A factory that assembles small mechanisms presses bearings and pins, sets rivets and makes crimps by hand-loaded batches. It needs a C-frame servo press on its own wheeled cabinet, which an operator can use at one station this week and another the next. Each pressing must be recorded as force against travel and judged on the spot, so that a bad joint is found before the part moves on. Pressed-out slugs must be caught and emptied without tools.

The press is loaded several times a minute, indoors, on a level floor. The maker is a small machine builder that makes 50 a year. It will not pay for stamping tools or injection moulds at that volume.

| Need | Target or limit |
|---|---|
| Working force at the tool | at least 9 kN |
| Stroke | at least 170 mm |
| Approach and return speed | at least 100 mm/s |
| Table to tool mount, ram up | at least 260 mm |
| Tool axis to frame | at least 100 mm |
| Opening of the frame at working force | at most 0.15 mm |
| Table | at least 350 × 200 mm, one T-slot 14 to ISO 299, top 650 to 850 mm above the floor |
| Tool shank | 20 mm diameter, 25 mm long |
| Tool held up with the power off | 10 kg |
| Hand reaching in at 2 m/s | must not meet a closing tool |
| Slugs | up to 25 mm across and 40 mm long |
| Floor space, doors shut | at most 700 × 650 mm |
| Height | at most 2,100 mm |
| Mass | at most 350 kg |
| Supply | 230 V single phase, 16 A socket; EN 60204-1 |

## Design

**Where the force goes**

The brief asks for 9 kN; I size the press for 10 kN. The work pushes the ram up and the table down by the same amount, so the loop should close inside one stiff part. That part is the frame. The cabinet below it then carries only weight and can be light tube and sheet.

Three other cases matter: a jammed tool, a power failure with a tool hanging, and a hand reaching in.

**Trading force against speed**

One motor has to give both. I take a 750 W servo motor with 2.39 N·m at 3,000 rpm and 6,000 rpm when free, and a ball screw of 10 mm lead. A 5:1 gearbox gives only 6.6 kN. At 10:1 the free speed is exactly 100 mm/s, with no margin. At 8:1 the force is 2.39 × 8 × 0.873 × 2π / 0.010 = 10.5 kN, and the speed is 6,000 / 8 × 10 / 60 = 125 mm/s. Full force is available up to half that speed.

The drive's torque limit, 1.2 times rated, holds a slow jam to 12.6 kN. A 20 kN load cell survives that. A hard stop at full speed adds the motor's momentum and can overload the cell, so the ram must slow down before it meets the work. How slow, and what a misplaced part does at full speed, must be worked out before release. The cell sits between ram and tool, because a force worked out from motor current would include the friction of nut, bush and wiper.

**A straight stack above the jaw**

Motor, gearbox, coupling, brake, screw and ram stand on one axis. A motor beside the screw on a belt would be shorter, but the height limit doesn't need it: the signal lamp, the highest point, is at 1,899 mm. The belt would also pull sideways on the screw.

The gearbox carries no thrust. One of two opposed angular contact bearings passes it to a steel housing, and four M8 screws at each end of the barrel pass it on. At 12.6 kN each screw carries 3.15 kN, or 86 MPa on 36.6 mm². Their preload must exceed that and is still to be set.

**A ram that neither turns nor drops**

The ram is 60 mm 42CrMo4, ground and hard chromed, bored 28 mm so that the 25 mm screw can enter it. A bronze bush 100 mm long guides it. The nut wants to turn with the screw: at 10 kN that is 17.7 N·m. Two opposed lugs on a bronze block take it in grooves of the barrel, about 17.7 / (2 × 0.038) = 230 N each.

The screw runs back under load, so a brake is needed. In the motor it would let go of the ram whenever motor or gearbox came off. I key a 12 N·m spring-applied brake to the screw itself. It holds 12 × 2π / 0.010 = 7.5 kN, against some 0.2 kN of ram and tool.

**The frame**

Welded plate would be stiffer for its weight, but closed cable ways and walls of 20 to 30 mm mean long welds that pull jaw and table out of parallel. I choose one GJL-300 casting from a foam pattern, which needs no lasting pattern at 50 a year. It is stress relieved before machining. The jaw is 85 mm thick, and a 55 mm radius leads it into the column.

The column is hollow and carries the cables from cabinet to head. A tunnel in the base holds the slug drawer, which pulls out by hand, under a 30 mm hole through table and base.

The table is ground C45, 400 × 235 × 30 mm, held by four M10 screws. One dowel places it. A second, in a slot, only stops it turning.

**Keeping hands out of an open front**

An interlocked front door would have to open and shut for every part. A light curtain leaves the front open, with slotted sheet guards at the sides. Lids close the guards above, where a second person's arm could otherwise reach in past the beams, through about 120 mm between guard and jaw. The curtain's field starts about 66 mm above the table and ends about 45 mm under the jaw, so a flat hand could pass below or above. A fixed sill and a fixed brow leave at most 11 mm there, and at their ends openings up to 39 mm wide, about 215 mm from the load cell's rim. ISO 13857 asks for 200 mm if such an opening is square but 850 mm if it is a slot, so they must be closed further unless they prove square. Two start buttons, held throughout the pressing, are wired in series with the curtain. The frame's base stands out 40 mm before the jaw and carries sill and button box.

**Making fifty a year**

- Most sheet parts are 1.5 mm DC01, laser cut and folded; a new shape costs a file, not a tool. The guards are 2 mm. Edges that hands meet are broken by 0.3 mm, those of the doors' lips and the curtain brackets by hand after folding.
- The cabinet frame is sawn 40 × 40 × 3 mm tube, welded.
- The barrel is a 6061 extrusion, so bore and switch slots come with the profile. Its two guide grooves are extruded small and broached to width.
- Round parts are turned, with seats that must agree cut in one chucking where possible.

Bought parts include motor, gearbox, coupling, brake, ball screw, bearings, load cell, drive, safety relays, computer, curtain, buttons, filters and casters.

**Order of assembly**

The cabinet is welded, coated, put on its casters and fitted with its equipped mounting plate, which is then wired. Frame and table follow. The cylinder is built apart and lowered into the jaw. Its 100 mm load cell flange can't pass the bush, so flange, cell and tool holder go on from below. Then come head, guards, sill and brow, button box, covers and doors.

**Check against the brief**

- Force: met by calculation, 10.5 kN.
- Record of each pressing: not shown. Force and travel reach the control board, but the software that records and judges them isn't in the model; it must be written and tested.
- Stroke: met, 192 mm from home to the lower limit switch, 200 mm between bumpers.
- Speed: met, 125 mm/s. Out and back over 192 mm takes about 3 s, which suits several parts a minute.
- Table to tool mount: met, 295 mm.
- Tool axis to frame: met, 120 mm.
- Frame opening: to be tested. I estimate 0.10 mm at 10 kN for the casting alone.
- Table: met, 400 × 235 mm, top at 739 mm on wheels and 749 mm on its feet; T-slot 14 mm wide, 24 × 9 mm at its foot, 23 mm deep.
- Tool shank: met, socket 20 H7 × 25 mm.
- Tool held: met, the brake holds 7.5 kN and three M5 screws grip the shank: at a friction of 0.1, 330 N from each carries the 98 N.
- Hand at 2 m/s: to be tested. Through the beams I expect a stop in 34 ms, or 2,000 × 0.034 = 68 mm of hand travel, and ISO 13855 asks for at least 100 mm. With the beams beside the jaw's front edge, the tool holder would be 96 mm behind them and the load cell's rim only 63.5 mm. Curtains, guard fronts and button box therefore stand 40 mm farther forward, which puts the rim at 103.5 mm, the holder's clamping screws at about 131 mm and the holder at 136 mm. No tool may stand out past the rim. The cabinet's top plate reaches as far out to carry the box's feet.
- Slugs: missed in batches, met one at a time. A 40 mm slug can stay standing under the hole and must be cleared before the next, since a second on top of it would block the drawer. So would a pin longer than about 48 mm, which must be lifted out from above. The drawer needs a slope that tips slugs aside, under a taller tunnel; trials must set its height, and the table can rise 101 mm if the jaw rises with it.
- Floor space: met in width, not yet shown in depth, about 640 × 640 mm with the casters swung outward and the mains cord's loop behind. That is 10 mm under the limit in depth, so the depth must be measured, and the cord tied closer if it is over.
- Height: met, 1,909 mm on its feet.
- Mass: about 288 kg estimated, to be weighed.
- Supply: met, 1,300 W / 230 V = 5.7 A at unity power factor, and under 10 A even at 0.6. Earthing and the rest of EN 60204-1 are to be tested.

Weak spots, and what is done about them:

- The start buttons are 182 mm apart, under the usual 260 mm, to fit a box as wide as the frame. They are no safeguard alone: without the sill, one hand could span them while the other slips under the field. Their spacing stays open: the box must grow wider, or a risk assessment show that curtain, sill and brow suffice alone.
- Load cell flange and jaw close to 9 mm at home, so with the curtain broken the ram may rise only to 25 mm below home. That leaves 34 mm, room for a finger but not the 100 mm that ISO 13854 asks for a hand, so the drive's limit must go down to 91 mm. A hand that slipped in over the field wouldn't be seen, and the return needs no button, so the brow closes the space above the field.
- The press is top-heavy, so it is pushed at the cabinet, on level floor only. With the casters' pads flush with the cabinet I estimate that it would tip at about 9° on its wheels, and the trade asks for 10°. The casters therefore stand 40 mm farther out at front and rear: 188 mm of lever instead of 148 gives about 11°, or 10.3° if the centre of gravity, now about 930 mm up, rises the full 101 mm with the table. The tilt must be measured.

The model that follows doesn't have the slug drawer's slope and the taller tunnel yet. They hold up its release, because the tunnel alters the casting.

design.py (build123d, millimetres) builds the pieces and their assembly, and ends with product, the parts list, where each made piece names the folder of its shop programs. Its other words: bodies: what moves as one, the first standing still; joins: how the copies of a body hold; joints: a tree, each at 0 in the pose drawn; stops: copies that meet at the end of a range; couples: gears, screws, belts and cables; springs: their two ends; order: each copy with the way it comes from, and how far; show: about six seconds of the product at work; yearly: how many are made in a year; spec: the ratings, loads, sizes and flows of such a product; drives: what moves each axis; tools: tool points with their payload; unit: two parts of one bought reducer or screw; harnesses: wires and cables with their ends, holds and runs, cut to length. Part 1 of 7:

FILE: design.py
"""C-frame servo press, 10 kN, on a wheeled cabinet."""

import math

from build123d import *


UP, DOWN = (0, 0, 1), (0, 0, -1)
RIGHT, LEFT = (1, 0, 0), (-1, 0, 0)
REAR, FORE = (0, 1, 0), (0, -1, 0)
SIDES = (1, -1)  # right, then left
ORIGIN = [(0, 0, 0)]

# ---------------------------------------------------------------- metric screws
PITCH = {3: 0.5, 4: 0.7, 5: 0.8, 6: 1, 8: 1.25, 10: 1.5, 12: 1.75, 16: 2}
FINE_PITCH = 1.5  # of glands, plugs, 22 mm controls and the load cell
CORE = {3: 2.5, 4: 3.3, 5: 4.2, 6: 5, 8: 6.8, 10: 8.5, 12: 10.2, 16: 14}
CLEAR = {3: 3.4, 4: 4.5, 5: 5.5, 6: 6.6, 8: 9, 10: 11, 12: 13.5}
COUNTERBORE = {5: 10, 6: 11, 8: 14, 10: 20}
SUNK = {m: m + 1 for m in COUNTERBORE}  # a counterbore's depth
DRILL_POINT = 0.3  # a 118 degree point, in diameters
CAP_HEAD = {3: (5.5, 2.5), 4: (7, 3), 5: (8.5, 4), 6: (10, 5), 8: (13, 6), 10: (16, 8), 12: (18, 10)}  # across, key
BUTTON_HEAD = {3: (5.7, 1.65, 2), 4: (7.6, 2.2, 2.5), 5: (9.5, 2.75, 3), 6: (10.5, 3.3, 4)}  # across, high, key
CLINCH = {3: (4.2, 6.3, 1.5), 4: (5.4, 7.9, 2), 6: (8.7, 11, 4)}  # self-clinching nuts: hole, across, high
CLINCH_HOLE, CLINCH_SHANK, CLINCH_STUD_L = {m: sizes[0] for m, sizes in CLINCH.items()}, 0.9, 10
RIVET_NUT_HOLE, RIVET_NUT_HEAD, RIVET_NUT_PROUD, RIVET_NUT_COLLAR, RIVET_NUT_FOLD = 6, 9, 1, 8, 1.2  # M4 with flat head, as set
RIVET_NUT_L, RIVET_NUT_THREAD, RIVET_NUT_NECK = 7.7, 4.5, 4.7
SHEET, CUT_R, BEND_RELIEF = 1.5, 1, 2  # usual thickness; corners of cut-outs; slits beside a bent tab
BRUSHED = 0.3  # laser-cut edges that a hand meets are broken by this much
SPIGOT_PLAY, LEAD_IN, EDGE = 0.04, 1, 0.5  # H7 bores take spigots this much under size; chamfers of bores and of plain edges
PILOT_PLAY, RUNNING_PLAY = 0.02, 0.1  # of the spigots of bought units, and of what turns inside them

# ---------------------------------------------------------------- cabinet
CAB_W, CAB_D, REACH = 600, 520, 40  # casters, top plate and the frame's base reach this much farther out
TUBE, TUBE_WALL, TUBE_R, TUBE_VENT = 40, 3, 4, 4
CASTER_H, CASTER_PLATE, CASTER_PLATE_T, CASTER_HOLES = 102, 90, 5, 70
CASTER_BODY, CASTER_FOOT_X, CASTER_TRAIL, CASTER_WINDOW = 86, 7, 52, (42, 72)
CASTER_NECK_Z, SWIVEL_D, KINGPIN_D, KINGPIN_L = CASTER_H - 10, 62, 16, 10
CASTER_SEAM_Z, AXLE_BOSS_D, AXLE_BOSS_H = 34, 20, 2
WHEEL_D, WHEEL_W, WHEEL_AXLE, FOOT_D, FOOT_LIFT, FOOT_H = 50, 25, 8, 64, 4, 62
FOOT_THREAD, FOOT_NUT_Z, THUMB_D, THUMB_H, THUMB_SUNK, THUMB_NOTCHES = 12, 24, 56, 14, 6, 10
FOOT_TRAVEL = 14  # down to the floor, and on until the wheel is 10 clear of it
CASTER_TURNS = (0, 0, -40, 6)
PAD, PAD_T = 120, 20
OPENING_W, OPENING_D, OPENING_H = CAB_W - 2 * TUBE, CAB_D - 2 * TUBE, 422
TOP_T = 8
POST_Z = CASTER_H + PAD_T
SILL_Z = POST_Z + TUBE
LINTEL_Z = SILL_Z + OPENING_H
TOP_Z = LINTEL_Z + TUBE
BENCH_Z = TOP_Z + TOP_T
MID_Z = SILL_Z + OPENING_H / 2
POST_X, POST_Y = (CAB_W - TUBE) / 2, (CAB_D - TUBE) / 2
PANEL_LIP, PANEL_SET, PANEL_FLARE = 18, 1, 3  # the lips of panels and floor are folded this many degrees short of square
BEARER_W, BEARER_T = 40, 16
RISER_W, RISER_D, RISER_R, RISER_Y = 170, 60, 15, 150  # cable way from the cabinet to the head
TIE_SLOT_L, TIE_SLOT_W, TIE_PITCH = 10, 4, 16  # for cable ties
TIE_BAR_H, TIE_BAR_T, TIE_BAR_Y, TIE_BAR_SLOTS = 22, 3, 172, 15  # under the riser
TIE_BAR_Z = TOP_Z - TIE_BAR_H / 2
STUD_L, STUD_FLANGE_D, STUD_FLANGE_H = 12, 6.5, 1  # M5 earth studs
EARTH_WASHER_D, EARTH_WASHER_BORE, EARTH_WASHER_T = 10, 5.3, 0.6  # DIN 6798 A
DOOR_STUD_X, DOOR_STUD_DROP, LINTEL_STUD_X, CABINET_STUD_X = 205, 140, 185, 104
VENT_CUT, VENT_W, VENT_T, VENT_LOUVRES, VENT_LOUVRE_PITCH = 92, 116.5, 16, 7, 12
VENT_FAN_DEEP, VENT_OUTLET_DEEP = 50, 12
VENT_FAN, VENT_OUTLET = (110, -110), (-60, 120)  # on the left panel

DOOR_GAP, DOOR_SPLIT, DOOR_T = 3, 2, 20
DOOR_W, DOOR_H = (OPENING_W - DOOR_SPLIT) / 2 - DOOR_GAP, OPENING_H - 2 * DOOR_GAP
DOOR_X = (DOOR_W + DOOR_SPLIT) / 2
PIVOT_X, PIVOT_IN, DOOR_SWING = 244, 10, 121
SEAL_W, SEAL_NOSE, SEAL_T, SPLIT_SEAL_T = 9, 1, 4.5, 3  # foam wedges in the gaps, squeezed by a third
CORNER_GAP = 0.2  # between the door's lips
PIVOT_D, PIVOT_L, PIVOT_THREAD, PIVOT_HEAD_D, PIVOT_HEAD_H, PIVOT_HOLE = 8, 8, 11, 13, 5.5, 8.3  # ISO 7379
PIVOT_WASHER_D, PIVOT_WASHER_BORE = 14, 8.2
PIVOT_PAD_W, PIVOT_PAD_T, PIVOT_PAD_L = 30, 6, OPENING_W - 2 * PIVOT_X
STILE_T, STILE_LEG = 3, 80
PULL_X, PULL_W, PULL_H, PULL_DEEP, PULL_HOLES, PULL_EAR_T = 52, 36, 90, 16, 100, 7
CATCH_X, DOOR_SWITCH_X, CATCH_IN, CATCH_HOLES = 35, 85, 28, 35
CATCH_L, CATCH_W, CATCH_H, CATCH_BODY_L, CATCH_EAR_T = 46, 14, 13, 24, 3
STRIKE_LEG, STRIKE_DROP, INTERLOCK_GAP = 16, 14, 2
STRIKE_IN, DOOR_TOP_Z = CATCH_IN - CATCH_W / 2, LINTEL_Z - DOOR_GAP - SHEET
INTERLOCK_IN = CATCH_IN - CATCH_W - INTERLOCK_GAP

# ---------------------------------------------------------------- switchgear, across and up the mounting plate
PLATE_W, PLATE_H, PLATE_T, PLATE_R, PLATE_Y = 496, 400, 2, 5, 224
CARRIER_W, CARRIER_T, CARRIER_X, PLATE_HOLES_H = 30, 6, 236, 360
RAIL_W, RAIL_H, RAIL_T, RAIL_BACK = 35, 7.5, 1, 27  # EN 60715 top-hat rail
RAIL_L, RAIL_U, RAIL_V, RAIL_HOLE_IN = 300, -52, (120, -55), 20  # terminals, then devices
CLIP_DEEP, CLIP_BARB, CLIP_PLAY = 5.5, 0.5, 0.1  # of the feet that snap over it
DUCT_W, DUCT_H, DUCT_WALL, DUCT_HOLE_IN = 30, 80, 1.5, 30
DUCT_L, DUCT_V, DUCT_SLOT, DUCT_PITCH, DUCT_SILL = 312, (50, -170), 9, 20, 10
RISER_DUCT_L, RISER_DUCT_U = 380, 122
DRIVE_W, DRIVE_H, DRIVE_D, DRIVE_AT = 70, 168, 180, (186, 80)  # it has 10 free at its sides, and 50 above and below
DRIVE_EAR, DRIVE_EAR_T, DRIVE_SOCKET_W, DRIVE_SOCKET_H, DRIVE_FINS = 12, 4, 14, 12, 8
DRIVE_SOCKETS = {  # across, up, long
    "mains": (-20, 40, 30), "motor": (-20, -35, 26), "safety": (18, 34, 22), "control": (18, -2, 42), "encoder": (18, -48, 34)}
MOTOR_CORD, CELL_CORD = 6.9, 4.4
CLAMP_W, CLAMP_T, CLAMP_REACH = 12, 0.8, 10  # bare metal clips on the cables' screens: wide, thick, from cable to screw
TONGUE_L, TONGUE_W, TONGUE_T, TONGUE_COLLAR_D, TONGUE_THREAD = 72, 24, 1.5, 6, 4  # the drive's own earthed screen plate, beside its motor socket
EAR_L, EAR_T, EAR_HOLE_IN = 13, 2, 6  # filter and amplifier are screwed down by such ears
FILTER_L, FILTER_BODY_L, FILTER_W, FILTER_H, FILTER_AT = 120, 70, 46, 40, (DRIVE_AT[0], -116)
FILTER_BLOCK_W, FILTER_BLOCK_L, FILTER_BLOCK_H, FILTER_ENTRY_H, FILTER_PITCH = 36, 12, 20, 26, 11  # its finger-safe screw terminals
# rail devices: wide, deep, high at the nose, poles, and for each tier of terminals its height and its shoulder's depth
BREAKER, CONTACTOR, SUPPLY = (35.6, 68, 45, 2, (85, 44)), (45, 73, 35, 5, (58, 51)), (40, 113, 110, 4, (125, 100))
RELAY, BRAKE_RELAY, TERMINAL = (22.5, 115, 56, 4, (100, 70), (78, 95)), (15.5, 62, 30, 2, (80, 36)), (5.2, 42, 33.4, 1, (47.7, 31.5))
FUSE, VARISTOR = (8.2, 56, 44, 1, (72, 36)), (6.2, 46, 44, 1, (72, 36))
RAIL_GEAR = {"Breaker-1": (75, BREAKER), "Power supply-1": (-72, SUPPLY), "Safety relay-1": (-134, RELAY), "Curtain relay-1": (-158, RELAY),
             "Two-hand relay-1": (-182, RELAY), "Brake relay-1": (-112, BRAKE_RELAY), "Contactor-1": (-16, CONTACTOR), "Contactor-2": (31, CONTACTOR),
             "Control fuse-1": (-43, FUSE), "Brake varistor-1": (-101, VARISTOR)}
TERMINAL_ROW = {  # from the left; cables enter above and the panel's wires below
    "plus": 4, "minus": 4, "doors": 4, "stop": 4, "left hand": 3, "head": 7, "sender": 4, "brake": 2, "receiver": 4, "right hand": 3,
    "spare": 3, "mains": 2, "earth": 6}
TERMINAL_W, TERMINAL_U, EARTH_TERMINALS = TERMINAL[0], -166, TERMINAL_ROW["earth"]
TERMINALS = sum(TERMINAL_ROW.values()) - EARTH_TERMINALS
BRIDGE_PIN_D, BRIDGE_PIN_L, END_STOP_W = 3, 10, 5
ENTRY_DROP = 12  # from a device's shoulder to its wire entries

# ---------------------------------------------------------------- frame and table
FRAME_W, FRONT_Y, BACK_Y, FRAME_H = 270, -185, 225, 584
AXIS_Y, THROAT = -65, 120
COLUMN_Y, BASE_Y = AXIS_Y + THROAT, FRONT_Y - REACH  # the base carries sill and button box before the jaw
BASE_H, JAW_T, THROAT_R = 77, 85, 55
JAW_H = FRAME_H - JAW_T
JAW_NOSE, JAW_NOSE_R = (15, 8), 5
FRAME_EDGE = 1  # chamfer round the machined top
RELIEF_H, RELIEF_RUN, RELIEF_DEEP, RELIEF_R = 44, 8, 5, 4
LUG_X, LUG_OUT, LUG_L, LUG_H, LUG_R = 153, 38, 44, 28, 20
FRAME_WASHER_D, FRAME_WASHER_BORE, FRAME_WASHER_T = 20, 13, 2  # ISO 7092
COLUMN_FRONT, COLUMN_SIDE, COLUMN_REAR, COLUMN_ROOF = 30, 23, 20, 29  # walls
BASE_CORE_H, BASE_RIB, BASE_WALL, BASE_SIDE, CORE_R = 50, 64, 25, 37, 12
TUNNEL_W, TUNNEL_WALL, TUNNEL_R = 56, 12, 3  # from the base's left side to under the table's hole, walled off from the cable ways
TUNNEL_END = BASE_RIB / 2 - TUNNEL_WALL
DRAWER_W, DRAWER_H, DRAWER_LIP, DRAWER_HOOK = TUNNEL_W - 2 * TUNNEL_R, 46, 25, 12  # catches slugs, pins and oil
DRAWER_L = FRAME_W / 2 + TUNNEL_END
HATCH_W, HATCH_H, HATCH_R, HATCH_Z, HATCH_LAP = 180, 400, 20, 290, 22
HATCH_SCREW_OUT, HATCH_SCREW_PITCH = 12, 180
FRAME_THREAD = {3: 8, 5: 12, 6: 14, 10: 24, 16: 28}  # depths in the iron
LIFT_Y, LIFT_H = 8, 555  # M16 threads for lifting eyes
CURTAIN_CORD = 4.8
CURTAIN_WAY_Y, CURTAIN_WAY_D, BOX_WAY_X, BOX_WAY_D, WAY_H = -117, 16, 55, 20, 28  # cable holes in the base
COVER_T, COVER_R, MAIN_SWITCH_V, GLAND_AT = 2, 8, 30, (55, -165)  # on the column cover
MAIN_SWITCH_W, MAIN_SWITCH_DEEP, MAIN_SWITCH_PITCH, MAIN_SWITCH_THREAD = 44, 38, 36, 10
MAIN_SWITCH_ENTRY, MAIN_SWITCH_POLES = 30, 16  # its wire entries: behind the cover's face, and apart
MAIN_SWITCH_PLATE_W, MAIN_SWITCH_PLATE_T, MAIN_SWITCH_SHAFT, MAIN_SWITCH_SHAFT_L, MAIN_SWITCH_HOLE = 48, 5, 6, 12, 10
GLAND_L, GLAND_THREAD, GLAND_BORE, GLAND_FLATS, GLAND_NUT_T = 25, 8, 8, 19, 4  # M16 x 1.5
EARTH_X, EARTH_HEIGHTS, EARTH_LUG, EARTH_SUNK = 78, (250, 300, 200), 24, 10  # earth lugs in the hatch: cord, feeder, cover
COVER_STUD_AT, HEAD_EARTH_AT, HEAD_STUD_H = (0, -140), (98, 130), 85
MOUNT_W, MOUNT_H, MOUNT_HEIGHTS = 28, 6, (400, 95)  # tie mounts in the column
COLUMN_CABLES = {"motor": 56, "encoder": 24, "brake": -8, "drive": -40, "head": -72}  # across its front wall
CORD_MOUNT_Y, CORD_MOUNT_H = 195, 75  # on the column's right side
DOOR_LEAD_X, FAN_LEAD_DROP = -104, 40  # under the top plate, and below the fan's centre
LOOM_H, LOOM_REAR_Y, LOOM_FRONT_Y = 140, 65, -40  # tie mounts on the head's sides
MAINS_PLUG_D, MAINS_PLUG_L, MAINS_PLUG_AT, MAINS_CORD = 39.5, 62, (190, 148), 7.1
MAINS_NOSE_D, MAINS_NOSE_L, MAINS_RIM_L, MAINS_PIN_D, MAINS_PIN_L, MAINS_PIN_PITCH = 36.8, 17.5, 21.5, 4.8, 19, 19  # CEE 7/7
FRAME_TOP = BENCH_Z + FRAME_H
TABLE_W, TABLE_D, TABLE_T, TABLE_R, TABLE_HOLE = 400, 235, 30, 5, 30
TABLE_Z = BENCH_Z + BASE_H
TABLE_BOLT_X, TABLE_BOLT_Y, TABLE_THREAD, TABLE_EDGE = 125, (-100, 80), 28, 1
TABLE_SCREW, TABLE_BOSS_D, TABLE_BOSS_GAP = 10, 32, 2.5  # the base's sides swell round the threads, and the guard's floor clears them
DOWEL_D, DOWEL_L, DOWEL_X, DOWEL_Y, DOWEL_OUT, DOWEL_HOLE_L = 10, 24, 115, -70, 9, 12  # ISO 2338, under the table
DOWEL_PRESS = 0.02  # the frame's holes go right through, and are reamed this much small
DOWEL_SLOT_L = 14  # the right dowel places the table; the left one lies in a slot, and only keeps it from turning
SLOT_W, SLOT_HEAD_W, SLOT_HEAD_H, SLOT_DEEP = 14, 24, 9, 23  # ISO 299 T-slot 14
LIGHT_L, LIGHT_W, LIGHT_H, LIGHT_Y, LIGHT_HOLE_IN, LIGHT_EAR_T = 172, 17, 8, -160, 5, 4
LIGHT_WAY_X, LIGHT_WAY_D, LIGHT_LEAD = -60, 10, 3.4  # its lead rises through the jaw

# ---------------------------------------------------------------- electric cylinder, hidden by the head
STROKE, OVERTRAVEL, LEAD, GEAR_RATIO = 200, 5, 10, 8
MOTOR_TORQUE, MOTOR_TOP_RPM, EFFICIENCY, PRESS_FORCE = 2.39, 6000, 0.9 * 0.97, 10000  # it presses below 3000 rpm, and runs faster only when free
TORQUE_LIMIT = 1.2  # times the rated torque: the most that the drive is set to give; the control lowers it to suit each job
SQUARE, CORNER = 90, 8
FLANGE_W, FLANGE_D, FLANGE_T, FLANGE_R, FLANGE_BOLTS = 160, 120, 30, 8, (126, 84)
NOSE_D, NOSE_L, SPIGOT_H, RAM_WAY = 80, 84, 6, 62
BUSH_D, BUSH_L, BUSH_PRESS, WIPER_H = 70, 100, 0.06, 7
BUSH_CLOSE, NOSE_SWELL = 0.04, 0.03  # pressing shrinks the bush's bore and swells the nose by this much; both are turned to allow for it
WIPER_PRESS, WIPER_GRIP = 0.2, 0.6  # in its seat, and on the ram
PRESS_LEAD = 2  # length of the tapers that lead nose and bush in
GREASE_H, GREASE_HOLE, NIPPLE_THREAD, NIPPLE_L = 18, 3, 7, 5.5
GREASE_GROOVES, GREASE_GROOVE_PITCH, GREASE_GROOVE_W, GREASE_GROOVE_DEEP, FEED_GROOVE_D = 3, 30, 4, 1, 67
BARREL_L, BARREL_BORE, GROOVE_W, GROOVE_ACROSS, GROOVE_R, TIE_SQUARE, TIE_THREAD = 293, 72, 12, 80, 0.5, 68, 27
GROOVE_STOCK, FREE_GROOVE_W = 0.75, 14  # two opposed grooves are extruded small and broached; the other two only clear magnet and nipple
BARREL_SEAT, BARREL_SEAT_L, BARREL_TURN = 73, 7, -90  # bored for the spigots; barrel and ram stand turned, with the port to the left
PORT_D, PORT_X, PORT_THREAD, BREATHER_D, BREATHER_THREAD = 36, 6, 4.5, 12, 6  # nut and lugs are greased through the port, with the ram at home
RAM_D, RAM_L, RAM_HEAD_D, RAM_HEAD_H, RAM_BORE, RAM_BORE_L = 60, 358, 68, 18, 28, 280
RAM_PLAY, RAM_CHROME_UM, RAM_LEAD = 0.08, 20, 1.5  # 60 f7 over the chrome
RAM_RELIEF_W, RAM_RELIEF_DEEP, RAM_TOP_THREAD, RAM_END_THREAD = 3, 0.5, 11, 17
CENTRE_D = 7  # 60 degree centre hole
GUIDE_H, GUIDE_ACROSS, GUIDE_PLAY, GUIDE_LUG_PLAY, GUIDE_LUG_R, GUIDE_RELIEF = 20, GROOVE_ACROSS - 1, 2, 0.3, 1, 7
GUIDE_LUGS, GUIDE_FLAT, MAGNET_ARM = (0, 180), 27, 38.5  # its nipple stands on a flat, opposite the arm that carries the magnet
GUIDE_GROOVE_D, GUIDE_GROOVE_Z, GUIDE_GROOVE_W, GUIDE_FEED_Z = 42, 7, 8, 5  # grease ways, round the nut and out through the lugs
MAGNET_D, MAGNET_H, MAGNET_Y = 10, 5, 32  # its axis lies along the stroke, as cylinder switches need
MAGNET_POCKET_D, MAGNET_POCKET_H = MAGNET_D + 0.1, (GUIDE_H + MAGNET_H) / 2
NUT_D, NUT_L, NUT_FLANGE, NUT_FLANGE_T, NUT_FLATS, NUT_CIRCLE = 40, 85, 62, 12, 48, 51  # DIN 69051 ball nut 25
NUT_HOLE_ANGLES, NUT_END_ROOM = (0, 45, 135, 180, 225, 315), 3
NUT_TURN = 15  # against the lugs, so that their grease ways pass between the nut's screws
SCREW_D, SCREW_L, JOURNAL_D, JOURNAL_L, JOURNAL_THREAD, END_D, END_L = 25, 320, 20, 53, 15, 17, 35  # screw end 20, 10 longer for the brake
KEY_W, KEY_L, KEY_SUNK, SHAFT_KEY_W = 5, 32, 3, 6  # DIN 6885: on the screw, then on gearbox and motor
BEARING_D, BEARING_B = 47, 14  # 7204
HOUSING_W, HOUSING_H, HOUSING_R, HOUSING_BOLTS, HOUSING_THREAD = 112, 36, 6, 94, 17
HOUSING_SPIGOT, BELL_SPIGOT, SHOULDER_BORE = 5, 3, 38
CAP_D, CAP_T, CAP_CIRCLE, CAP_THREAD, CAP_PLAY, CAP_WEB, CAP_WAY = 70, 9.5, 57, 14, 0.1, 12, 29
CAP_GAP = 0.5  # the cap stays off the housing, so that its screws clamp the outer rings
SPACER_D, SPACER_BORE, COLLAR_H, LOCK_NUT_H = 28, JOURNAL_D + 0.05, 6, 10
SPACER_H = HOUSING_H - 2 * BEARING_B
LOW_BUMPER_D, LOW_BUMPER_WALL, LOW_BUMPER_H = 71, 5, 12
TOP_BUMPER_D, TOP_BUMPER_WALL, TOP_BUMPER_H, TOP_BUMPER_SUNK, TOP_BUMPER_PLAY = 40, 6, 12, 2, 0.4
BRAKE_D, BRAKE_H, BRAKE_BORE, BRAKE_COIL_H, BRAKE_CIRCLE, BRAKE_NOTCH, BRAKE_THREAD = 94, 19, 45, 11, 85, 10, 10
BRAKE_DISC_D, BRAKE_DISC_Z, BRAKE_HUB_D, BRAKE_HUB_L = 72, (14, 17), 30, 13
HUB_D, HUB_L, HUB_GAP, HUB_JAWS, JAW_PLAY, SPIDER_EYE = 55, 20, 18, 4, 2, 27  # jaw coupling 24, short hubs
SET_SCREW_L, SHAFT_KEY_PROUD = 10, 2.5
BELL_H, BELL_FOOT, BELL_BORE, BELL_SEAT_DEEP = 102, 31, 66, 6
BRAKE_ROOM_D, BRAKE_ROOM_H, BRAKE_WAY_W, BRAKE_WAY_H = 96, 24, 12, 14  # in the coupling housing's foot, with a notch for the brake's lead
WINDOW_W, WINDOW_H, WINDOW_R, WINDOW_Z = 48, 49, 9, 56  # it shows the set screws of both hubs
WINDOW_SCREW_PITCH, WINDOW_SCREW_RISE = (60, 16), 16  # all four stand above the roof
WINDOW_COVER_W, WINDOW_COVER_H, WINDOW_COVER_T, WINDOW_COVER_R = 72, 55, 1, 3
TOMMY_D, TOMMY_DEEP, TOMMY_HOLES = 6, 10, 8  # in the upper hub: with the power off, a bar through the window winds the ram up against the brake
SMALL_THREAD = 7  # M3 in aluminium
SWITCH_L, SWITCH_W, SWITCH_T, SWITCH_CLAMP_L, SWITCH_LEAD_IN = 29, 5, 6, 8, 3
SWITCH_RIB_W, SWITCH_X, SWITCH_SLOT_W, SWITCH_MOUTH, SWITCH_LIP = 26, 5.5, 6.5, 5.2, 1.5  # two T-slots down the barrel, opposite the port
SWITCH_REACH, SWITCH_MARGIN, HOME_DROP = 8, 3, 2  # a switch trips this far from the magnet; the limits are set this far before the bumpers
SWITCHES = [  # slot and drop of the upper limit, home and the lower limit
    (SWITCH_X, SWITCH_MARGIN - OVERTRAVEL - SWITCH_REACH), (-SWITCH_X, HOME_DROP - SWITCH_REACH),
    (SWITCH_X, STROKE - OVERTRAVEL - SWITCH_MARGIN + SWITCH_REACH)]
BARREL_Z = FRAME_TOP + FLANGE_T
HOUSING_Z = BARREL_Z + BARREL_L
BELL_Z = HOUSING_Z + HOUSING_H
CAP_Z = HOUSING_Z - HOUSING_SPIGOT - CAP_GAP - CAP_T
SHOULDER_Z = HOUSING_Z - COLLAR_H
BRAKE_Z = BELL_Z + BELL_SPIGOT
HUB_Z = SHOULDER_Z + JOURNAL_L + BRAKE_HUB_L
TOP_BUMPER_Z = CAP_Z + TOP_BUMPER_SUNK - TOP_BUMPER_H
NUT_Z = TOP_BUMPER_Z - OVERTRAVEL - NUT_FLANGE_T
GUIDE_Z = NUT_Z - GUIDE_H
RAM_Z = GUIDE_Z - RAM_L

# ---------------------------------------------------------------- gearbox, motor, load cell, tool holder
GEAR_Z = BELL_Z + BELL_H
GEAR_FLANGE_T, GEAR_CASE_D, GEAR_CASE_H, GEAR_ADAPTER_H = 7, 88, 45, 52
SUN_D, SUN_L, SUN_HUB_D, SUN_HUB_LIFT = 16, 20, 34, 1
GEAR_SPIGOT, GEAR_SPIGOT_H, GEAR_CIRCLE, GEAR_SHAFT_D, GEAR_SHAFT_L = 80, 5, 100, 22, 42  # planetary square 90
MOTOR_Z = GEAR_Z + GEAR_CASE_H + GEAR_ADAPTER_H
MOTOR_W, MOTOR_FLANGE_T, MOTOR_BODY_H, MOTOR_H = 80, 6, 77, 94
MOTOR_CORNER, MOTOR_SEAM = 16, 1
MOTOR_SPIGOT, MOTOR_SPIGOT_H, MOTOR_CIRCLE, MOTOR_SHAFT_D, MOTOR_SHAFT_L = 70, 3, 90, 19, 35  # servo 80
MOTOR_THREAD, ROTOR_H, MOTOR_SOCKET_L, MOTOR_SOCKET_H, MOTOR_LEAD_OUT = 14, 73, 18, 16, 13
MOTOR_SOCKETS = {"motor": (5, 50, 16), "encoder": (-8, 76, 16)}  # across and up its back, wide
ADAPTER_D, ADAPTER_H, ADAPTER_RECESS, ADAPTER_RELIEF_DEEP, ADAPTER_CIRCLE = 100, 18, 3, 1, 38
ADAPTER_PILOT_H, ADAPTER_PILOT_BORE = 2.5, 64  # a ring that centres the cell by its rim
CELL_D, CELL_H, CELL_RIM, CELL_CIRCLE, CELL_THREAD = 105, 34, 72, 88, 16
CELL_HUB_D, CELL_HUB_H, CELL_WEB_SUNK = 36, 31, 3
OUTLET_D, OUTLET_SUNK, OUTLET_DROP = 10, 8, 6  # of the cell's cord
COIL_R, COIL_TURN, COIL_D, COIL_CORD, COIL_TURNS = 80, 67.5, 20, 4.5, 22  # the cell's retractile cord
COIL_WAY_D, COIL_FOOT = 26, 22  # it rises through the jaw
CORD_BUSH_H, CORD_BUSH_RIM, CORD_BUSH_PRESS = 12, 3, 0.8
HOLDER_D, HOLDER_H = 40, 36
HOLDER_STUD, HOLDER_NECK_D, HOLDER_NECK_L, HOLDER_NECK_R = 28, 13.5, 4, 1  # its stud and the thread's relief
HOLDER_PILOT_D, HOLDER_PILOT_L = 20, 4  # centres it in the cell's hub
SPANNER_HOLE, SPANNER_DEEP, SPANNER_H, SPANNER_TURN = 5, 6, 30, 135  # at its back, for a pin spanner DIN 1810 B
SOCKET_D, SOCKET_L = 20, 25  # tool socket 20 H7
UNDERCUT_R, UNDERCUT_DEEP, UNDERCUT_L, UNDERCUT_ANGLE = 0.8, 0.3, 2.5, 15  # DIN 509 E at its floor
TOOL_SCREW_H, TOOL_SCREW_R, TOOL_NUT_R, TOOL_SCREW_TURNS = 13, 38, 30, (-30, 90, 210)
TOOL_NUT_GAP = TOOL_NUT_R - HOLDER_D / 2  # the screws stand backed off; without a tool, each runs in until its nut meets the holder
ADAPTER_Z = RAM_Z + ADAPTER_RECESS - ADAPTER_H
CELL_Z = ADAPTER_Z - CELL_H
HOLDER_Z = CELL_Z - HOLDER_H
COIL_L = FRAME_TOP - CORD_BUSH_H - CELL_Z - COIL_FOOT

# ---------------------------------------------------------------- head, heights from the frame's top
HEAD_W, HEAD_H, HEAD_BACK_Y, SEAM_Y, SEAM = 298, 414, 220, -94, 1
SKIRT_W, SKIRT_H, BROW_R, HEAD_LIP = 268, 49, 26, 22
BACK_LIP_SHORT, CYLINDER_GAP = 8, 2  # the back's lips end short of the bends; room round the coupling housing
HEAD_FOOT_X, HEAD_FOOT_Y = 121, (-65, 60, 185)
SHELL_SCREW_Y, SHELL_SCREW_H = -103, (98, 302)
LAP_W, LAP_L, LAP_T, LAP_R, LAP_SHIFT = 32, 280, 3, 3, -4
SERVICE_W, SERVICE_R, SERVICE_Y, SERVICE_COVER, SERVICE_PITCH = 100, 6, -28, (120, 140), (80, 122)  # hatch to the barrel's port, in the left side
GREASE_WAY_D, GREASE_CAP_D, GREASE_CAP_DEEP = 22, 26.5, 9  # in the left skirt, to the bush's nipple
BACK_SCREW_IN, BACK_SCREW_H = 13, (85, 230, 375)
HEAD_FAN, HEAD_OUTLET = (68, 115), (-68, 340)  # on the back, seen from behind
ROOF_WAY_Y, ROOF_WAY_D, ROOF_WAY_EYE = 28, 30, 24  # motor cables
ROOF_Y, ROOF_LAP, ROOF_LID_W, ROOF_LID_R = -4, 12, 286, 3  # the welded roof starts behind the coupling housing's foot
ROOF_SCREW_Y = (-82, -4)
PC_W, PC_H, PC_PROUD, PC_Z = 266, 218, 7, 186
PC_BODY_W, PC_BODY_H, PC_DEEP, PC_PLAY = 250, 202, 45, 0.5
PC_CLAMP_X, PC_CLAMP_W, PC_CLAMP_HOOK, PC_CLAMP_Z = 70, 12, 4, (-18, -12)
PC_SOCKETS = {"power": (-95, -70, 13), "serial": (-95, -25, 32), "usb": (95, -60, 15), "button": (95, -85, 10)}  # across, up, wide
PC_SOCKET_H = 3
SCREEN_W, SCREEN_H, SCREEN_BORDER, SCREEN_SUNK, SCREEN_T = 204, 152, 12, 4, 2.5
PC_SENSOR, PC_SENSOR_AT, PC_LED_D, PC_LED_AT = (7, 9), (-105, 96), 3, (42, -97)
CONTROL_H, CONTROL_PITCH = 39, 65
SELECTOR_SWING = 90
DEVICE_HOLE, DEVICE_D, SMALL_HOLE, SMALL_D = 22.3, 22, 16.2, 16  # IEC 60947-5-1
DEVICE_THREAD, BLANK_THREAD, RING_NUT_D, BLANK_NUT_T = 14, 10, 28, 5
POWER_BUTTON_D, POWER_BUTTON_SUNK = 12, 4
CONTACTS_W, CONTACTS_H, CONTACTS_DEEP, CONTACT_PITCH, CONTACT_IN, POWER_DEEP = 40, 29, 44, 9, 6, 28  # behind the controls
USB_Y, USB_H, USB_HOLES, USB_CUT = -9, 25, 29, (16, 9)
USB_DEEP, USB_EAR_T = 30, 8
LAMP_X, LAMP_D, LAMP_H, LAMP_CIRCLE = -88, 50, 269, 38
LAMP_WAY_D, LAMP_WAY_H, LAMP_FOOT_T, LAMP_CORD = 14, 14, 8, 5.2
LAMP_SUNK, LAMP_GAP = 3, 1  # its foot passes clear through the roof
SHELF_W, SHELF_L, SHELF_H, SHELF_T, SHELF_WAY_D = 90, 61, 47, 5, 12  # under the lamp
SHELF_SCREW_PITCH, SHELF_SCREW_DROP, SHELF_THREAD = 70, 36, 13
SHELF_Z = FRAME_TOP + HEAD_H - LAMP_SUNK
LAMP_TUBE_D, LAMP_TUBE_Z, LAMP_SEAM_Z = 17, (50, 86), 44
LENS_H, LENS_BORE, LENS_PITCH, LENS_Z, LENSES = 31.5, 44, 42.5, 131, 3
STAND_W, STAND_H, STAND_T, STAND_Y, STAND_FOOT = 200, 330, 2, 105, 28  # carries the control board
STAND_SCREW_X, STAND_SCREW_OUT, STAND_TIES, STAND_SLOTS = 70, 19, 17, 11
BOARD_W, BOARD_H, BOARD_T, BOARD_R, BOARD_Z, BOARD_HOLE, BOARD_HOLE_IN = 160, 100, 1.6, 3, 170, 3.2, 5
STANDOFF_H, STANDOFF_STUD, STANDOFF_THREAD = 10, 6, 7
BOARD_SOCKETS = {  # the middle of each mouth, seen from behind
    "supply": (50, -BOARD_H / 2), "drive": (-34, -BOARD_H / 2), "front": (BOARD_W / 2, -12), "amplifier": (BOARD_W / 2, 26),
    "switches": (-BOARD_W / 2, 0), "lamp": (50, BOARD_H / 2), "fan": (18, 43)}
BOARD_PINS = {
    "supply": ("J1", ("+24V", "0V", "SAFE", "CLEAR", "START", "CONTROL_ON", "RESET")),
    "drive": ("J2", ("A-", "A+", "B+", "B-", "BUS+", "BUS-", "ENABLE", "READY", "+24V_IO", "0V", "STEP+", "STEP-", "DIR-", "DIR+")),
    "front": ("J3", ("+24V_PC", "0V", "MODE", "CONTROL_ON", "+24V_IO", "0V", "TX", "RX", "+24V_IO", "LIGHT", "RESET")),
    "switches": ("J4", ("+24V_IO", "UPPER_LIMIT", "0V", "+24V_IO", "HOME", "0V", "+24V_IO", "LOWER_LIMIT", "0V")),
    "amplifier": ("J5", ("+24V_IO", "0V", "FORCE", "0V")),
    "lamp": ("J6", ("+24V_IO", "BUZZER", "RED", "AMBER", "GREEN")),
    "fan": ("J7", ("+24V_IO", "FAN"))}
AMPLIFIER_AT, AMPLIFIER_L, AMPLIFIER_H, AMPLIFIER_D, AMPLIFIER_SOCKET = (-40, 280), 90, 44, 28, (14, 16)
CELL_CLAMP_X, CELL_CLAMP_H = AMPLIFIER_AT[0] + AMPLIFIER_SOCKET[0], 190  # on the stand, under the amplifier's input

# ---------------------------------------------------------------- guard and light curtain
GUARD_X, GUARD_Y, GUARD_H, GUARD_T, GUARD_DROP = 279, -236, 434, 2, 6
GUARD_Z, GUARD_BACK_Y = TABLE_Z - GUARD_DROP, COLUMN_Y + GUARD_T
GUARD_LIP, GUARD_LIP_R, GUARD_EAVE, GUARD_EAVE_X, GUARD_TAB = 20, 8, 10, (143, 272), 30
FLOOR_GAP, FLOOR_OVER, FLOOR_TAB_OVER, FLOOR_WAY_D = 0.5, 6, 15, 12  # to the frame; behind the panel; past the screws; for the curtain's cable
FLOOR_WAY_EYE = 8  # of its grommet
GUARD_TUBE, GUARD_POST_D, GUARD_TUBE_R = 20, 30, 3
GUARD_POST_L, GUARD_RAIL_L = GUARD_H - GUARD_T, GUARD_BACK_Y - 2 * GUARD_T - GUARD_Y - GUARD_POST_D
GUARD_SLOT_W, GUARD_SLOT_L, GUARD_ROWS, GUARD_ROW_H, GUARD_ROW_PITCH = 12, 42, 5, 65, 76
SIDE_SLOT_Y, SIDE_SLOT_PITCH, SIDE_SLOTS = -60, 45, 5
REAR_SLOT_X, REAR_SLOT_PITCH, REAR_SLOTS = 206, 50, 2
GUARD_SCREW_Y, GUARD_SCREW_H, FLOOR_SCREW_Y, FLOOR_SCREW_DROP = 73, (70, 230, 390), (-80, -20), 12
GUARD_POST_X, GUARD_POST_Y = GUARD_X - GUARD_T - GUARD_TUBE / 2, GUARD_Y + GUARD_POST_D / 2
GUARD_LID_W, GUARD_LID_L = GUARD_X - FRAME_W / 2 - FLOOR_GAP, GUARD_BACK_Y - GUARD_Y
FIELD_W, FIELD_SCREW_X = 436, 100  # sill and brow close the gaps under and over the curtain's field, between its bars
SILL_H, SILL_FOOT, SILL_SCREW_IN, BROW_H, BROW_DROP, BROW_SCREW_H = 88, 32, 17, 26, 45, 14
CURTAIN_W, CURTAIN_D, CURTAIN_L, CURTAIN_CAP, CURTAIN_LIFT = 32, 32, 317, 12, 84
CURTAIN_Z = GUARD_Z + CURTAIN_LIFT
BRACKET_REACH, BRACKET_H, BRACKET_W, BRACKET_NECK, BRACKET_HOLE_H, BRACKET_HOLES = 20, 28, 28, 20, 19, 13
BRACKET_TIP, BRACKET_FLARE, BRACKET_FLARE_R, BRACKET_R = 4.5, (8, 11), 2, 3
CAP_HOLE_X, CAP_HOLE_PITCH, CURTAIN_THREAD = 9.5, 11, 8
CURTAIN_X = GUARD_POST_X - GUARD_TUBE / 2 - RIVET_NUT_PROUD - BRACKET_REACH
PLUG_IN, PLUG_L, PLUG_THREAD, PLUG_SOCKET_H, PLUG_NUT_Z = 4, 53, 12, 10, 3  # M12 x 1

# ---------------------------------------------------------------- button box, from the frame's front foot edge
BOX_W, BOX_H, BOX_FLOOR, DESK_L, DESK_ANGLE, NOSE_R = 270, 80, 3, 90, 15, 10
START_X, DEVICE_RUN = 91, 46
LID_SCREW_X, LID_SCREW_RUN = (-118, 0, 118), (18, 71)
BOX_SCREW_X, BOX_SCREW_H, BOX_KEY_HOLE = 102, 26, 7
BOX_EAVE, BOX_GAP, BOX_CABLE_HOLE = 24, 0.5, 24
STRIP_W, STRIP_T = 12, 3
BOX_FOOT_D, BOX_FOOT_SOLE, BOX_FOOT_X, BOX_FOOT_Y = 20, 16.8, 110, -58
START_TRAVEL, STOP_TRAVEL, POWER_TRAVEL = 4, 5, 2
DESK_SIN, DESK_COS = math.sin(math.radians(DESK_ANGLE)), math.cos(math.radians(DESK_ANGLE))
DESK_UP = (0, -DESK_SIN, DESK_COS)
DESK_OUT = (0, -DESK_COS, -DESK_SIN)
BOX_FACE = (BOX_H - DESK_L * DESK_SIN - BOX_FLOOR) / DESK_COS


# ================================================================ patterns
def corners(w, d, z=0, x=0, y=0):
    return [(x + a * w / 2, y + b * d / 2, z) for a, b in ((1, 1), (-1, 1), (-1, -1), (1, -1))]


def polar(r, angle, z=0):
    return (r * math.cos(math.radians(angle)), r * math.sin(math.radians(angle)), z)


def circle(d, count, z=0, start=45):
    return [polar(d / 2, start + 360 * k / count, z) for k in range(count)]


def spread(count, pitch):
    return [(k - (count - 1) / 2) * pitch for k in range(count)]


def shifted(points, way, by):
    return [tuple(Vector(p) + Vector(way) * by) for p in points]


def desk(x, run, under=0):
    """A point of the button box's sloping top: run down the slope, under its face."""
    return (x, -run * DESK_COS + under * DESK_SIN, BOX_H - run * DESK_SIN - under * DESK_COS)


def nut_holes(z, turned=NUT_TURN):
    return [polar(NUT_CIRCLE / 2, a + turned, z) for a in NUT_HOLE_ANGLES]


def guard_slots(middle, pitch, count):
    """Staggered rows: every second row has one slot fewer."""
    return [(middle + (k - (count - row % 2 - 1) / 2) * pitch, GUARD_ROW_H + row * GUARD_ROW_PITCH)
            for row in range(GUARD_ROWS) for k in range(count - row % 2)]


CONTROL_X = spread(4, CONTROL_PITCH)  # selector, blank, selector, computer button
COIL_AT = (polar(COIL_R, COIL_TURN)[0], AXIS_Y + polar(COIL_R, COIL_TURN)[1])
CASTERS = corners(CAB_W - PAD, CAB_D - PAD + 2 * REACH)
LUGS = corners(2 * LUG_X, BACK_Y - FRONT_Y - LUG_L, y=(BACK_Y + FRONT_Y) / 2)
TABLE_HOLES = [(s * TABLE_BOLT_X, y, 0) for s in SIDES for y in TABLE_BOLT_Y]
DOWELS = [(s * DOWEL_X, DOWEL_Y, 0) for s in SIDES]
HATCH_HOLES = [(s * (HATCH_W / 2 + HATCH_SCREW_OUT), v, 0) for s in SIDES for v in spread(3, HATCH_SCREW_PITCH)]
LIGHT_HOLES = [(s * (LIGHT_L / 2 - LIGHT_HOLE_IN), 0, 0) for s in SIDES]
CATCH_EARS = [(s * CATCH_HOLES / 2, 0, 0) for s in SIDES]
PIVOT_HOLES = [(s * PIVOT_X, PIVOT_IN - TUBE / 2, 0) for s in SIDES]
PIVOT_PAD_HOLES = [(0, PIVOT_IN - TUBE_R, 0)]
LINTEL_HOLES = [(s * x + ear[0], CATCH_IN - TUBE / 2, 0) for s in SIDES for x in (CATCH_X, DOOR_SWITCH_X) for ear in CATCH_EARS]
BEARER_HOLES = [(0, y, 0) for x, y, _ in LUGS if x > 0]
CARRIER_HOLES = [(0, 0, s * PLATE_HOLES_H / 2) for s in SIDES]
PULL_EARS = [(PULL_X - DOOR_X, s * PULL_HOLES / 2, 0) for s in SIDES]
DOOR_PIVOT_HOLES = [(PIVOT_X - DOOR_X, DOOR_H / 2, -PIVOT_IN)]
INTERLOCK_HOLES = [(DOOR_SWITCH_X - DOOR_X + x, DOOR_H / 2, -INTERLOCK_IN) for x, _, _ in CATCH_EARS]
PLATE_HOLES = corners(2 * CARRIER_X, PLATE_HOLES_H)
RAIL_HOLES = [(s * (RAIL_L / 2 - RAIL_HOLE_IN), 0, 0) for s in SIDES]
DRIVE_HOLES = corners(DRIVE_W - DRIVE_EAR, DRIVE_H - DRIVE_EAR)
FILTER_HOLES = [(0, s * (FILTER_L / 2 - EAR_HOLE_IN), 0) for s in SIDES]
FILTER_POLES = {"L": (-FILTER_PITCH, -1), "N": (FILTER_PITCH, -1), "PE": (0, -1), "L'": (-FILTER_PITCH, 1), "N'": (FILTER_PITCH, 1)}
EARTH_HOLES = [(EARTH_X, BACK_Y - EARTH_SUNK, h) for h in EARTH_HEIGHTS]
AMPLIFIER_HOLES = [(s * (AMPLIFIER_L / 2 - EAR_HOLE_IN), 0, 0) for s in SIDES]
BOARD_HOLES = [(k * (BOARD_W / 2 - BOARD_HOLE_IN), s * (BOARD_H / 2 - BOARD_HOLE_IN), 0) for s in SIDES for k in (1, 0, -1)]
STAND_HOLES = [(s * STAND_SCREW_X, -STAND_SCREW_OUT, 0) for s in SIDES]
HEAD_FEET = [(s * HEAD_FOOT_X, y, 0) for s in SIDES for y in HEAD_FOOT_Y]
BACK_HOLES = [(s * (BACK_SCREW_IN - HEAD_W / 2), h, 0) for s in SIDES for h in BACK_SCREW_H]  # seen from behind
SERVICE_HOLES = corners(*SERVICE_PITCH)
ROOF_HOLES = [(s * (HEAD_W / 2 - BACK_SCREW_IN), y, HEAD_H) for s in SIDES for y in ROOF_SCREW_Y]
USB_EARS = [(s * USB_HOLES / 2, 0, 0) for s in SIDES]
LAMP_HOLES = circle(LAMP_CIRCLE, 3, start=180)
MAIN_SWITCH_HOLES = corners(MAIN_SWITCH_PITCH, MAIN_SWITCH_PITCH)
GUARD_SCREWS = [(GUARD_SCREW_Y, h) for h in GUARD_SCREW_H] + [(y, -FLOOR_SCREW_DROP) for y in FLOOR_SCREW_Y]
SILL_HOLES = [(s * FIELD_SCREW_X, GUARD_POST_Y + SILL_SCREW_IN, 0) for s in SIDES]
BROW_HOLES = [(s * FIELD_SCREW_X, FRONT_Y, BROW_SCREW_H) for s in SIDES]
SHELF_HOLES = [(0, y, -SHELF_SCREW_DROP) for y in spread(2, SHELF_SCREW_PITCH)]
CAP_EARS = [(CAP_HOLE_X, s * CAP_HOLE_PITCH / 2, 0) for s in SIDES]

BRACKET_EARS = [(BRACKET_REACH - SHEET, s * BRACKET_HOLES / 2, BRACKET_HOLE_H) for s in SIDES]
GUARD_POST_HOLES = [(-GUARD_TUBE / 2, y, CURTAIN_Z + h - GUARD_Z - GUARD_POST_L / 2)
                    for _, y, _ in BRACKET_EARS for h in (-BRACKET_HOLE_H, CURTAIN_L + BRACKET_HOLE_H)]


def duct_holes(length):
    return [(s * (length / 2 - DUCT_HOLE_IN), 0, 0) for s in SIDES]


# ================================================================ features
def seat(point, normal):
    """A place on a face: z along the normal, and y upward if the face is upright."""
    across = Vector(UP).cross(Vector(normal)) if abs(normal[2]) < 1 else Vector(RIGHT)
    return Plane(origin=point, x_dir=across, z_dir=normal).location


def seats(points, normal=UP, on=(Location(),)):
    return [base * seat(p, normal) for base in on for p in points]


def block(xs, ys, zs, mode=Mode.ADD):
    with Locations(tuple(sum(span) / 2 for span in (xs, ys, zs))):
        Box(*(abs(span[1] - span[0]) for span in (xs, ys, zs)), mode=mode)


def about(size, middle=0):
    return (middle - size / 2, middle + size / 2)


def widened(span, by):
    return (span[0] - by, span[1] + by)


def relief_depth(t):
    """A relief runs just past the bend."""
    return 2 * t + 1


def boss(points, normal, d, height):
    with Locations(*seats(points, normal)):
        Cylinder(d / 2, height, align=(Align.CENTER, Align.CENTER, Align.MIN))


def drill(points, normal, d, depth):
    """Holes into the face that has this normal."""
    with Locations(*seats(points, normal)):
        Cylinder(d / 2, depth, align=(Align.CENTER, Align.CENTER, Align.MAX), mode=Mode.SUBTRACT)


def tap(points, normal, m, depth):
    """Blind threads, drilled three pitches deeper."""
    drill(points, normal, m, depth)
    drill(points, normal, CORE[m], depth + 3 * PITCH[m])


def counterbore(points, normal, m, depth):
    drill(points, normal, CLEAR[m], depth)
    drill(points, normal, COUNTERBORE[m], SUNK[m])


def outline(points):
    """A polygon; a third number rounds that corner."""
    with BuildSketch() as sketch:
        area = sum(a[0] * b[1] - b[0] * a[1] for a, b in zip(points, [*points[1:], points[0]]))
        Polygon(*[p[:2] for p in (points if area > 0 else points[::-1])], align=None)
        for p in points:
            if len(p) > 2:
                fillet(sketch.vertices().sort_by_distance((p[0], p[1], 0))[0], p[2])
    return sketch.sketch


def symmetric(half):
    """An outline from its right half."""
    return outline(half + [(-p[0], *p[1:]) for p in half[::-1]])


def rounded(w, h, r, u=0, v=0):
    return outline([(a, b, r) for a, b, _ in corners(w, h, x=u, y=v)])


def octagon(w, corner):
    a, b = w / 2, w / 2 - corner
    return outline([(a, b), (b, a), (-b, a), (-a, b), (-a, -b), (-b, -a), (b, -a), (a, -b)])


def slots(places, length, width, turn=0):
    with BuildSketch() as sketch:
        with Locations(*places):
            SlotOverall(length, width, rotation=turn)
    return sketch.sketch


def tie_slots(v, count):
    """A cable is tied to the web between two slots."""
    return slots([(u, v) for u in spread(count, TIE_PITCH)], TIE_SLOT_L, TIE_SLOT_W, 90)


def folded(path, t=SHEET):
    """The section of a bent sheet that lies left of the path. Inside radius t, or a corner's third number."""
    ways = [Vector(b[0] - a[0], b[1] - a[1]).normalized() for a, b in zip(path, path[1:])]
    near, far = [], []
    for p, before, after in zip(path, [ways[0], *ways], [*ways, ways[-1]]):
        step = Vector(-before.Y - after.Y, before.X + after.X) * (t / (1 + before.dot(after)))
        turn, r = before.cross(after).Z, p[2] if len(p) > 2 else t
        radii = [(), ()] if abs(turn) < 1e-6 else [(r + t,), (r,)] if turn > 0 else [(r,), (r + t,)]
        near.append((p[0], p[1], *radii[0]))
        far.append((p[0] + step.X, p[1] + step.Y, *radii[1]))
    return outline(near + far[::-1])


def along_x(section, span, mode=Mode.ADD):
    extrude(Plane.YZ.offset(span[0]) * section, span[1] - span[0], dir=RIGHT, mode=mode)


def along_y(section, span, mode=Mode.ADD):
    extrude(Plane.XZ.offset(-span[0]) * section, span[1] - span[0], dir=REAR, mode=mode)


def along_z(section, span, mode=Mode.ADD):
    extrude(Plane.XY.offset(span[0]) * section, span[1] - span[0], dir=UP, mode=mode)


def turn(profile, mode=Mode.ADD, x=0):
    """Revolves (diameter, z) points about the upright through x."""
    section = outline([(x + p[0] / 2, *p[1:]) for p in profile])
    revolve(Plane.XZ * section, Axis((x, 0, 0), UP), mode=mode)


def bore(profile):
    """Cuts (diameter, z) points, and all that lies between them and the axis."""
    turn([(0, profile[0][1]), *profile, (0, profile[-1][1])], Mode.SUBTRACT)


def spigot(profile):
    turn([(0, profile[0][1]), *profile, (0, profile[-1][1])])


def lead_in(d, z, inward, size=LEAD_IN):
    """The chamfered mouth of a bore that goes up (1) or down (-1) from z."""
    return [(d + 2 * size, z), (d, z + inward * size)]


def tip(d, z, inward, size=EDGE):
    """The chamfered end of a shaft that goes up (1) or down (-1) from z."""
    return [(d - 2 * size, z), (d, z + inward * size)]


def ring(outside, inside, height):
    with BuildPart() as part:
        turn([(inside, 0), (outside, 0), (outside, height), (inside, height)])
    return part.part


def tube(along, length, w=TUBE, h=TUBE, wall=TUBE_WALL, r=TUBE_R):
    along(rounded(w, h, r), about(length))
    along(rounded(w - 2 * wall, h - 2 * wall, r - wall), about(length), Mode.SUBTRACT)


def tray(w, h, lip, flare=0):
    """A sheet with its face on z = 0 and four lips folded down, w by h over their edges; the corners are relieved."""
    inset = lip * math.tan(math.radians(flare))
    relief = 4 * SHEET + 1 + 2 * inset
    along_y(folded([(w / 2, -lip), (w / 2 - inset, 0), (inset - w / 2, 0), (-w / 2, -lip)]), about(h - relief))
    along_x(folded([(h / 2, -lip), (h / 2 - inset, 0), (inset - h / 2, 0), (-h / 2, -lip)]), about(w - relief))


def cut_edges(part, t=SHEET):
    """The square edges along both faces of a sheet, flat or folded."""
    sides = {}
    for face in part.faces():
        for edge in face.edges():
            sides.setdefault(edge, []).append(face.normal_at(edge @ 0.5))
    return [edge for edge, normals in sides.items() if normals[0].dot(normals[-1]) < 0.5 and abs(edge.length - t) > 0.01]


def break_edges(part, size, t=SHEET):
    """A size of 0 leaves the sheet as the laser cuts it."""
    if size:
        chamfer(cut_edges(part, t), size)


def mirrored(piece):
    with BuildPart() as part:
        add(piece)
        mirror(about=Plane.YZ, mode=Mode.REPLACE)
    return part.part


# ================================================================ standard parts
def shank(m, length):
    spigot([*tip(m, -length, 1), (m, 0)])


def hexagon(flats, span, mode=Mode.ADD):
    along_z(outline([p[:2] for p in circle(flats / math.cos(math.pi / 6), 6, start=0)]), span, mode)


def make_cap_screw(m, length):  # ISO 4762
    across, key = CAP_HEAD[m]
    with BuildPart() as part:
        shank(m, length)
        turn([(0, 0), (across, 0), (across, 0.9 * m), (across - 0.2 * m, m), (0, m)])
        hexagon(key, (0.45 * m, m), Mode.SUBTRACT)
    return part.part


def make_button_screw(m, length):  # ISO 7380
    across, high, key = BUTTON_HEAD[m]
    with BuildPart() as part:
        shank(m, length)
        with BuildSketch(Plane.XZ):
            with BuildLine():
                Polyline((0.62 * key, high), (0, high), (0, 0), (across / 2, 0), (across / 2, 0.15 * high))
                RadiusArc((across / 2, 0.15 * high), (0.62 * key, high), -0.6 * across)
            make_face()
        revolve(axis=Axis.Z)
        hexagon(key, (0.35 * high, high), Mode.SUBTRACT)
    return part.part


def make_hexagon_bolt():  # ISO 4017 M8 x 16
    with BuildPart() as part:
        shank(8, 16)
        hexagon(13, (0, 5.3))
    return part.part


def make_set_screw():  # ISO 4026 M5 x 10
    with BuildPart() as part:
        shank(5, SET_SCREW_L)
        hexagon(2.5, (-3, 0), Mode.SUBTRACT)
    return part.part


def make_nut():  # ISO 4032 M5
    with BuildPart() as part:
        hexagon(8, (0, 4.7))
        drill(ORIGIN, DOWN, 5, 4.7)
    return part.part


def make_nylon_insert_nut():  # ISO 10511 M3
    with BuildPart() as part:
        hexagon(5.5, (0, 2.4))
        spigot([(5.2, 0), (5.2, 4, 0.4)])
        drill(ORIGIN, DOWN, 3, 4)
    return part.part


def make_clinch_nut(m):
    hole, across, high = CLINCH[m]
    with BuildPart() as part:
        turn([(m, -CLINCH_SHANK), (hole, -CLINCH_SHANK), (hole, 0), (across, 0), (across, high), (m, high)])
    return part.part


def make_clinch_stud():  # M3; its head lies flush in the sheet
    with BuildPart() as part:
        spigot([*tip(3, CLINCH_STUD_L, -1), (3, 0)])
    return part.part
